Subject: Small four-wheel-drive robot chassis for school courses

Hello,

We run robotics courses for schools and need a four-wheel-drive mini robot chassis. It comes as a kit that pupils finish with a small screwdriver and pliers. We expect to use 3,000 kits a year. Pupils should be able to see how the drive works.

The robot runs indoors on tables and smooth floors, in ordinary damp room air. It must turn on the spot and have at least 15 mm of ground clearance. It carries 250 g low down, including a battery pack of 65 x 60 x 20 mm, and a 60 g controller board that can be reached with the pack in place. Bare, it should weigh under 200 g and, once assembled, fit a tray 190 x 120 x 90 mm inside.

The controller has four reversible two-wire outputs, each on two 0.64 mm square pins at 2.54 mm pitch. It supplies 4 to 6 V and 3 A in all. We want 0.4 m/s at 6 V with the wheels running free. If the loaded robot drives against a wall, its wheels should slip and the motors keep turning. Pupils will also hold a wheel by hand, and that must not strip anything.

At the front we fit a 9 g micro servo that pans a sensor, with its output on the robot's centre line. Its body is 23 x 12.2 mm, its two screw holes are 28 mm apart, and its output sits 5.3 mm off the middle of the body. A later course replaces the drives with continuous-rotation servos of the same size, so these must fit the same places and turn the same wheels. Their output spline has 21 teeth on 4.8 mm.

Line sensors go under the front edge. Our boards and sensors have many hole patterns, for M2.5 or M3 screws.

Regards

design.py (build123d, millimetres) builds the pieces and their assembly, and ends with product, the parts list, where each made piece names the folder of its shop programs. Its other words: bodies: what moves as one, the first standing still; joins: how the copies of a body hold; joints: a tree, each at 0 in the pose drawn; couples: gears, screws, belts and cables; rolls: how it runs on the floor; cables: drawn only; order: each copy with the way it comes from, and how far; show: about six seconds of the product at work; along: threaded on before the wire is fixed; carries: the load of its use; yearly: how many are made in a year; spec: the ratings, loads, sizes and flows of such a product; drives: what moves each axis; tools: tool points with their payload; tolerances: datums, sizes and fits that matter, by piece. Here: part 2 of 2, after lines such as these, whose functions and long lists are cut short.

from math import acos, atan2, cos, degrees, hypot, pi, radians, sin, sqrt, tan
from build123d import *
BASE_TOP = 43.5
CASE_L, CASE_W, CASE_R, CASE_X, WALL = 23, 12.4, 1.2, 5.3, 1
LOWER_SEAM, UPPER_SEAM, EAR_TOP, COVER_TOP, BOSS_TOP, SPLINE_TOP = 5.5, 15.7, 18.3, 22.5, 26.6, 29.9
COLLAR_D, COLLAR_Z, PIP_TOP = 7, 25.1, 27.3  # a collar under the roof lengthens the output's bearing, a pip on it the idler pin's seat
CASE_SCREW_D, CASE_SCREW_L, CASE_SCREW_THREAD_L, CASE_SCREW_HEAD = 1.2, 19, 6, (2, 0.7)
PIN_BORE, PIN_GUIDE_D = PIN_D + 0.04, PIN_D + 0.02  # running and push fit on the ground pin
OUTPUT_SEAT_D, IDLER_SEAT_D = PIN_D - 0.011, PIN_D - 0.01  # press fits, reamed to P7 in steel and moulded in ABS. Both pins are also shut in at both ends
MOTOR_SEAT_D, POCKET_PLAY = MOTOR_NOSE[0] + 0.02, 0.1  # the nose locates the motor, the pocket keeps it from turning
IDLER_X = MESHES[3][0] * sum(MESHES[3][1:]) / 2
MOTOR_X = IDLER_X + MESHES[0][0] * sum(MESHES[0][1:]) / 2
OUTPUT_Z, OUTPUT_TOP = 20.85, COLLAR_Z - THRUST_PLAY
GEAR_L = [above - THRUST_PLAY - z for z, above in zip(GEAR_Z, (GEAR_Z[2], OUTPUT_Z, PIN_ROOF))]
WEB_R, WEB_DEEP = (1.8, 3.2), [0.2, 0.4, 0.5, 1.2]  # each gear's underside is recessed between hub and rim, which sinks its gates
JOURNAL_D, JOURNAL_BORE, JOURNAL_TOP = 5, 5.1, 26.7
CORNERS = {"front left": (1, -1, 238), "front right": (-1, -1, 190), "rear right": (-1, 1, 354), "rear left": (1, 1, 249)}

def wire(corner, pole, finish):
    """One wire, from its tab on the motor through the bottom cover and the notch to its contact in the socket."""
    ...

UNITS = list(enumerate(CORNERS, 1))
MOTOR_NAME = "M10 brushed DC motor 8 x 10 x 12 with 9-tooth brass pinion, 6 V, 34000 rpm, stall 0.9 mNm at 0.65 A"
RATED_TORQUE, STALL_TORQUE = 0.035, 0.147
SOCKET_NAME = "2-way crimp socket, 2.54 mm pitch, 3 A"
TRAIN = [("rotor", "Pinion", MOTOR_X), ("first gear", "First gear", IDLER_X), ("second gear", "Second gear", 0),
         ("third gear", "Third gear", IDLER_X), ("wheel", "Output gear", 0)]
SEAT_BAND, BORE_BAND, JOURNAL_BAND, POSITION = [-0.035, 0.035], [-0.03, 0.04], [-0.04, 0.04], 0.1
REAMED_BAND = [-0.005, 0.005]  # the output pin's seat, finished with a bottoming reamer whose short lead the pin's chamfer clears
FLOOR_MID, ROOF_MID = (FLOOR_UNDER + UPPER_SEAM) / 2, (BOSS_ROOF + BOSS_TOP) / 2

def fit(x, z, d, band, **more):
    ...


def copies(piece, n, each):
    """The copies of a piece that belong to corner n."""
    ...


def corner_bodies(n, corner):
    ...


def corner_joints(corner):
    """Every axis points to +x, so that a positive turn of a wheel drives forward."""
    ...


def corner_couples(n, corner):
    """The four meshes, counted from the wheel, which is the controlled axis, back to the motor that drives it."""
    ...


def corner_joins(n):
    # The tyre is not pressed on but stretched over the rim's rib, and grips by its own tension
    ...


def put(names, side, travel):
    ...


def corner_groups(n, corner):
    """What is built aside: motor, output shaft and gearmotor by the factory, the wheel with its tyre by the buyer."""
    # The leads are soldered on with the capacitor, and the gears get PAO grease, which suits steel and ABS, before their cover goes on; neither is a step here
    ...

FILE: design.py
def corner_fitting(n, corner):
    side = CORNERS[corner][0]
    return [{"put": [f"@{corner} gearmotor"], "path": [[-side * 14, 0, 0], [0, 0, -30]]},
            put(copies("Motor screw", n, 2), side, 10), put(copies("Motor nut", n, 2), -side, 5),
            {"put": [f"Socket-{n}", *copies("Socket contact", n, 2)], "from": [0, 0, -1], "travel": 20}]


def corner_wheel(n, corner):
    side = CORNERS[corner][0]
    return [put([f"@{corner} wheel"], side, 8), put([f"Hub screw-{n}"], side, 10)]


product = {
    "name": "Four-wheel-drive mini robot chassis",
    "yearly": 3000,
    "pieces": {
        "Base plate": {"folder": "base_plate", "material": "aluminium 5052-H32", "finish": "#f4560e anodised aluminium"},
        "Deck": {"folder": "deck", "material": "aluminium 5052-H32", "finish": "#f4560e anodised aluminium"},
        "Post": {"folder": "post", "material": "brass C360", "finish": "brass"},
        "Bottom cover": {"folder": "bottom_cover", "material": "ABS", "finish": "translucent #2434a8 plastic"},
        "Middle case": {"folder": "middle_case", "material": "ABS", "finish": "translucent #2434a8 plastic"},
        "Gear cover": {"folder": "gear_cover", "material": "ABS", "finish": "translucent #2434a8 plastic"},
        "First gear": {"folder": "first_gear", "material": "stainless steel 17-4 PH", "finish": "steel"},
        "Second gear": {"folder": "second_gear", "material": "stainless steel 17-4 PH", "finish": "steel"},
        "Third gear": {"folder": "third_gear", "material": "stainless steel 17-4 PH", "finish": "steel"},
        "Output gear": {"folder": "output_gear", "material": "stainless steel 17-4 PH", "finish": "steel"},
        "Wheel": {"folder": "wheel", "material": "ABS", "finish": "black plastic"},
        "Tyre": {"folder": "tyre", "material": "silicone", "finish": "black rubber"},
        "Post screw": {"bought": "ISO7045 M3x6"},
        "Motor screw": {"bought": "ISO7045 M2x8"},
        "Motor nut": {"bought": "ISO4032 M2"},
        "Hub screw": {"bought": "ISO7045 M2x6"},
        "Gear pin": {"bought": "hardened and ground pin 1.2 h6 x 13 +-0.1, 58 HRC", "material": "bearing steel 100Cr6", "finish": "steel", "grams": 0.11},
        "Case screw": {"bought": "pan head thread-forming screw for plastics 1.2 x 19", "material": "steel", "finish": "nickel", "grams": 0.18,
                       "threads": [{"male": True, "d": CASE_SCREW_D, "pitch": -0.4, "from": [0, 0, CASE_SCREW_THREAD_L - CASE_SCREW_L], "to": [0, 0, -CASE_SCREW_L]}]},
        "Motor": {"bought": MOTOR_NAME, "material": "steel", "finish": "zinc steel", "grams": 2.4},
        "Motor rotor": {"bought": MOTOR_NAME, "material": "steel", "finish": "steel", "grams": 0.9},
        "Pinion": {"bought": MOTOR_NAME, "material": "brass", "finish": "brass", "grams": 0.04},
        "Suppression capacitor": {"bought": "axial ceramic capacitor 100 nF 50 V", "material": "ceramic", "finish": "#d8a838 plastic", "grams": 0.05},
        "Socket": {"bought": SOCKET_NAME, "material": "PA6", "finish": "black plastic", "grams": 0.12},
        "Socket contact": {"bought": SOCKET_NAME, "material": "brass", "finish": "tin", "grams": 0.06},
    },
    "bodies": {"frame": ["Base plate-1"], **{name: body for n, corner in UNITS for name, body in corner_bodies(n, corner).items()}},
    "joins": [join for n, _ in UNITS for join in corner_joins(n)],
    "joints": [joint for corner in CORNERS for joint in corner_joints(corner)],
    "couples": [couple for n, corner in UNITS for couple in corner_couples(n, corner)],
    "drives": [{"joint": f"{corner} wheel", "by": [f"Motor-{n}", f"Motor rotor-{n}"], "rated": RATED_TORQUE, "peak": STALL_TORQUE, "speed": 780, "brake": False} for n, corner in UNITS],
    "rolls": {"along": [0, -1, 0], "wheels": [[f"{corner} wheel", f"Tyre-{n}"] for n, corner in UNITS]},
    "tools": [{"on": "Base plate-1", "at": [0, 0, BASE_TOP], "payload_kg": 0.25}],
    "carries": [{"on": ["Base plate-1"], "newtons": 2.5}, {"on": ["Deck-1"], "newtons": 0.6}],
    # Supply: one rail, 4 to 6 V, 0.48 A running free and 2.6 A with all motors stalled. The kit has no cell, driver, sensor or switch:
    # the user's battery and H-bridges plug into the four sockets. Each motor (0.65 A stalled) has a red and a black 28 AWG wire
    # from its tabs to its own socket, and a 100 nF capacitor across the tabs. The right side is plugged in reversed.
    # The wires are soldered to the tabs, pinched in the case's notch and crimped in the contacts, and they carry the sockets; these are not among the joins
    "cables": [wire(corner, pole, finish) for corner in CORNERS for pole, finish in ((1, "red plastic"), (-1, "black plastic"))],
    "order": [
        *[group for n, corner in UNITS for group in corner_groups(n, corner)],
        {"put": ["Base plate-1"]},
        {"put": ["Post-1", "Post-2"], "from": [0, 0, 1], "travel": 10},
        {"put": ["Post screw-1", "Post screw-2"], "from": [0, 0, -1], "travel": 30},
        *[step for n, corner in UNITS for step in corner_fitting(n, corner)],
        *[step for n, corner in UNITS for step in corner_wheel(n, corner)],
        {"put": ["Deck-1"], "from": [0, 0, 1], "travel": 10},
        {"put": ["Post screw-3", "Post screw-4"], "from": [0, 0, 1], "travel": 10},
    ],
    "show": [{"move": {"roll": 250}, "seconds": 2}, {"move": {"roll": -100}, "seconds": 2.5}, {"move": {"roll": 0}, "seconds": 1.5}],
    # The seats of pins and motor set the centre distances, and the bores the play in them.
    "tolerances": {
        "Middle case": {"datums": [[CASE_X, CASE_W / 2 - WALL / 2, UPPER_SEAM], [IDLER_X + IDLER_SEAT_D / 2, 0, FLOOR_MID], [PIN_BORE / 2, 0, FLOOR_MID]],
                        "features": [fit(IDLER_X, FLOOR_MID, IDLER_SEAT_D, SEAT_BAND), fit(0, FLOOR_MID, PIN_BORE, BORE_BAND, position=POSITION),
                                     fit(MOTOR_X, FLOOR_MID, MOTOR_SEAT_D, JOURNAL_BAND, position=POSITION)]},
        "Gear cover": {"datums": [[CASE_X, CASE_W / 2 - WALL / 2, UPPER_SEAM], [JOURNAL_BORE / 2, 0, ROOF_MID], [IDLER_X + PIN_GUIDE_D / 2, 0, ROOF_MID]],
                       "features": [fit(0, ROOF_MID, JOURNAL_BORE, JOURNAL_BAND), fit(IDLER_X, ROOF_MID, PIN_GUIDE_D, SEAT_BAND, position=POSITION)]},
        **{gear: {"features": [fit(0, length / 2, PIN_BORE, BORE_BAND)]} for (_, gear, _), length in zip(TRAIN[1:], GEAR_L)},
        "Output gear": {"datums": [[(JOURNAL_D + COLLAR_D) / 4, 0, OUTPUT_TOP - OUTPUT_Z], [JOURNAL_D / 2, 0, ROOF_MID - OUTPUT_Z]],
                        "features": [fit(0, ROOF_MID - OUTPUT_Z, JOURNAL_D, JOURNAL_BAND), fit(0, WEB_DEEP[3], OUTPUT_SEAT_D, REAMED_BAND)]},
    },
    "spec": {"size": [105, 168, 77], "grams": 174, "volts": 6, "watts": 3,
             "loads": [{"joint": f"{corner} wheel", "newton_metres": STALL_TORQUE} for corner in CORNERS]},
}
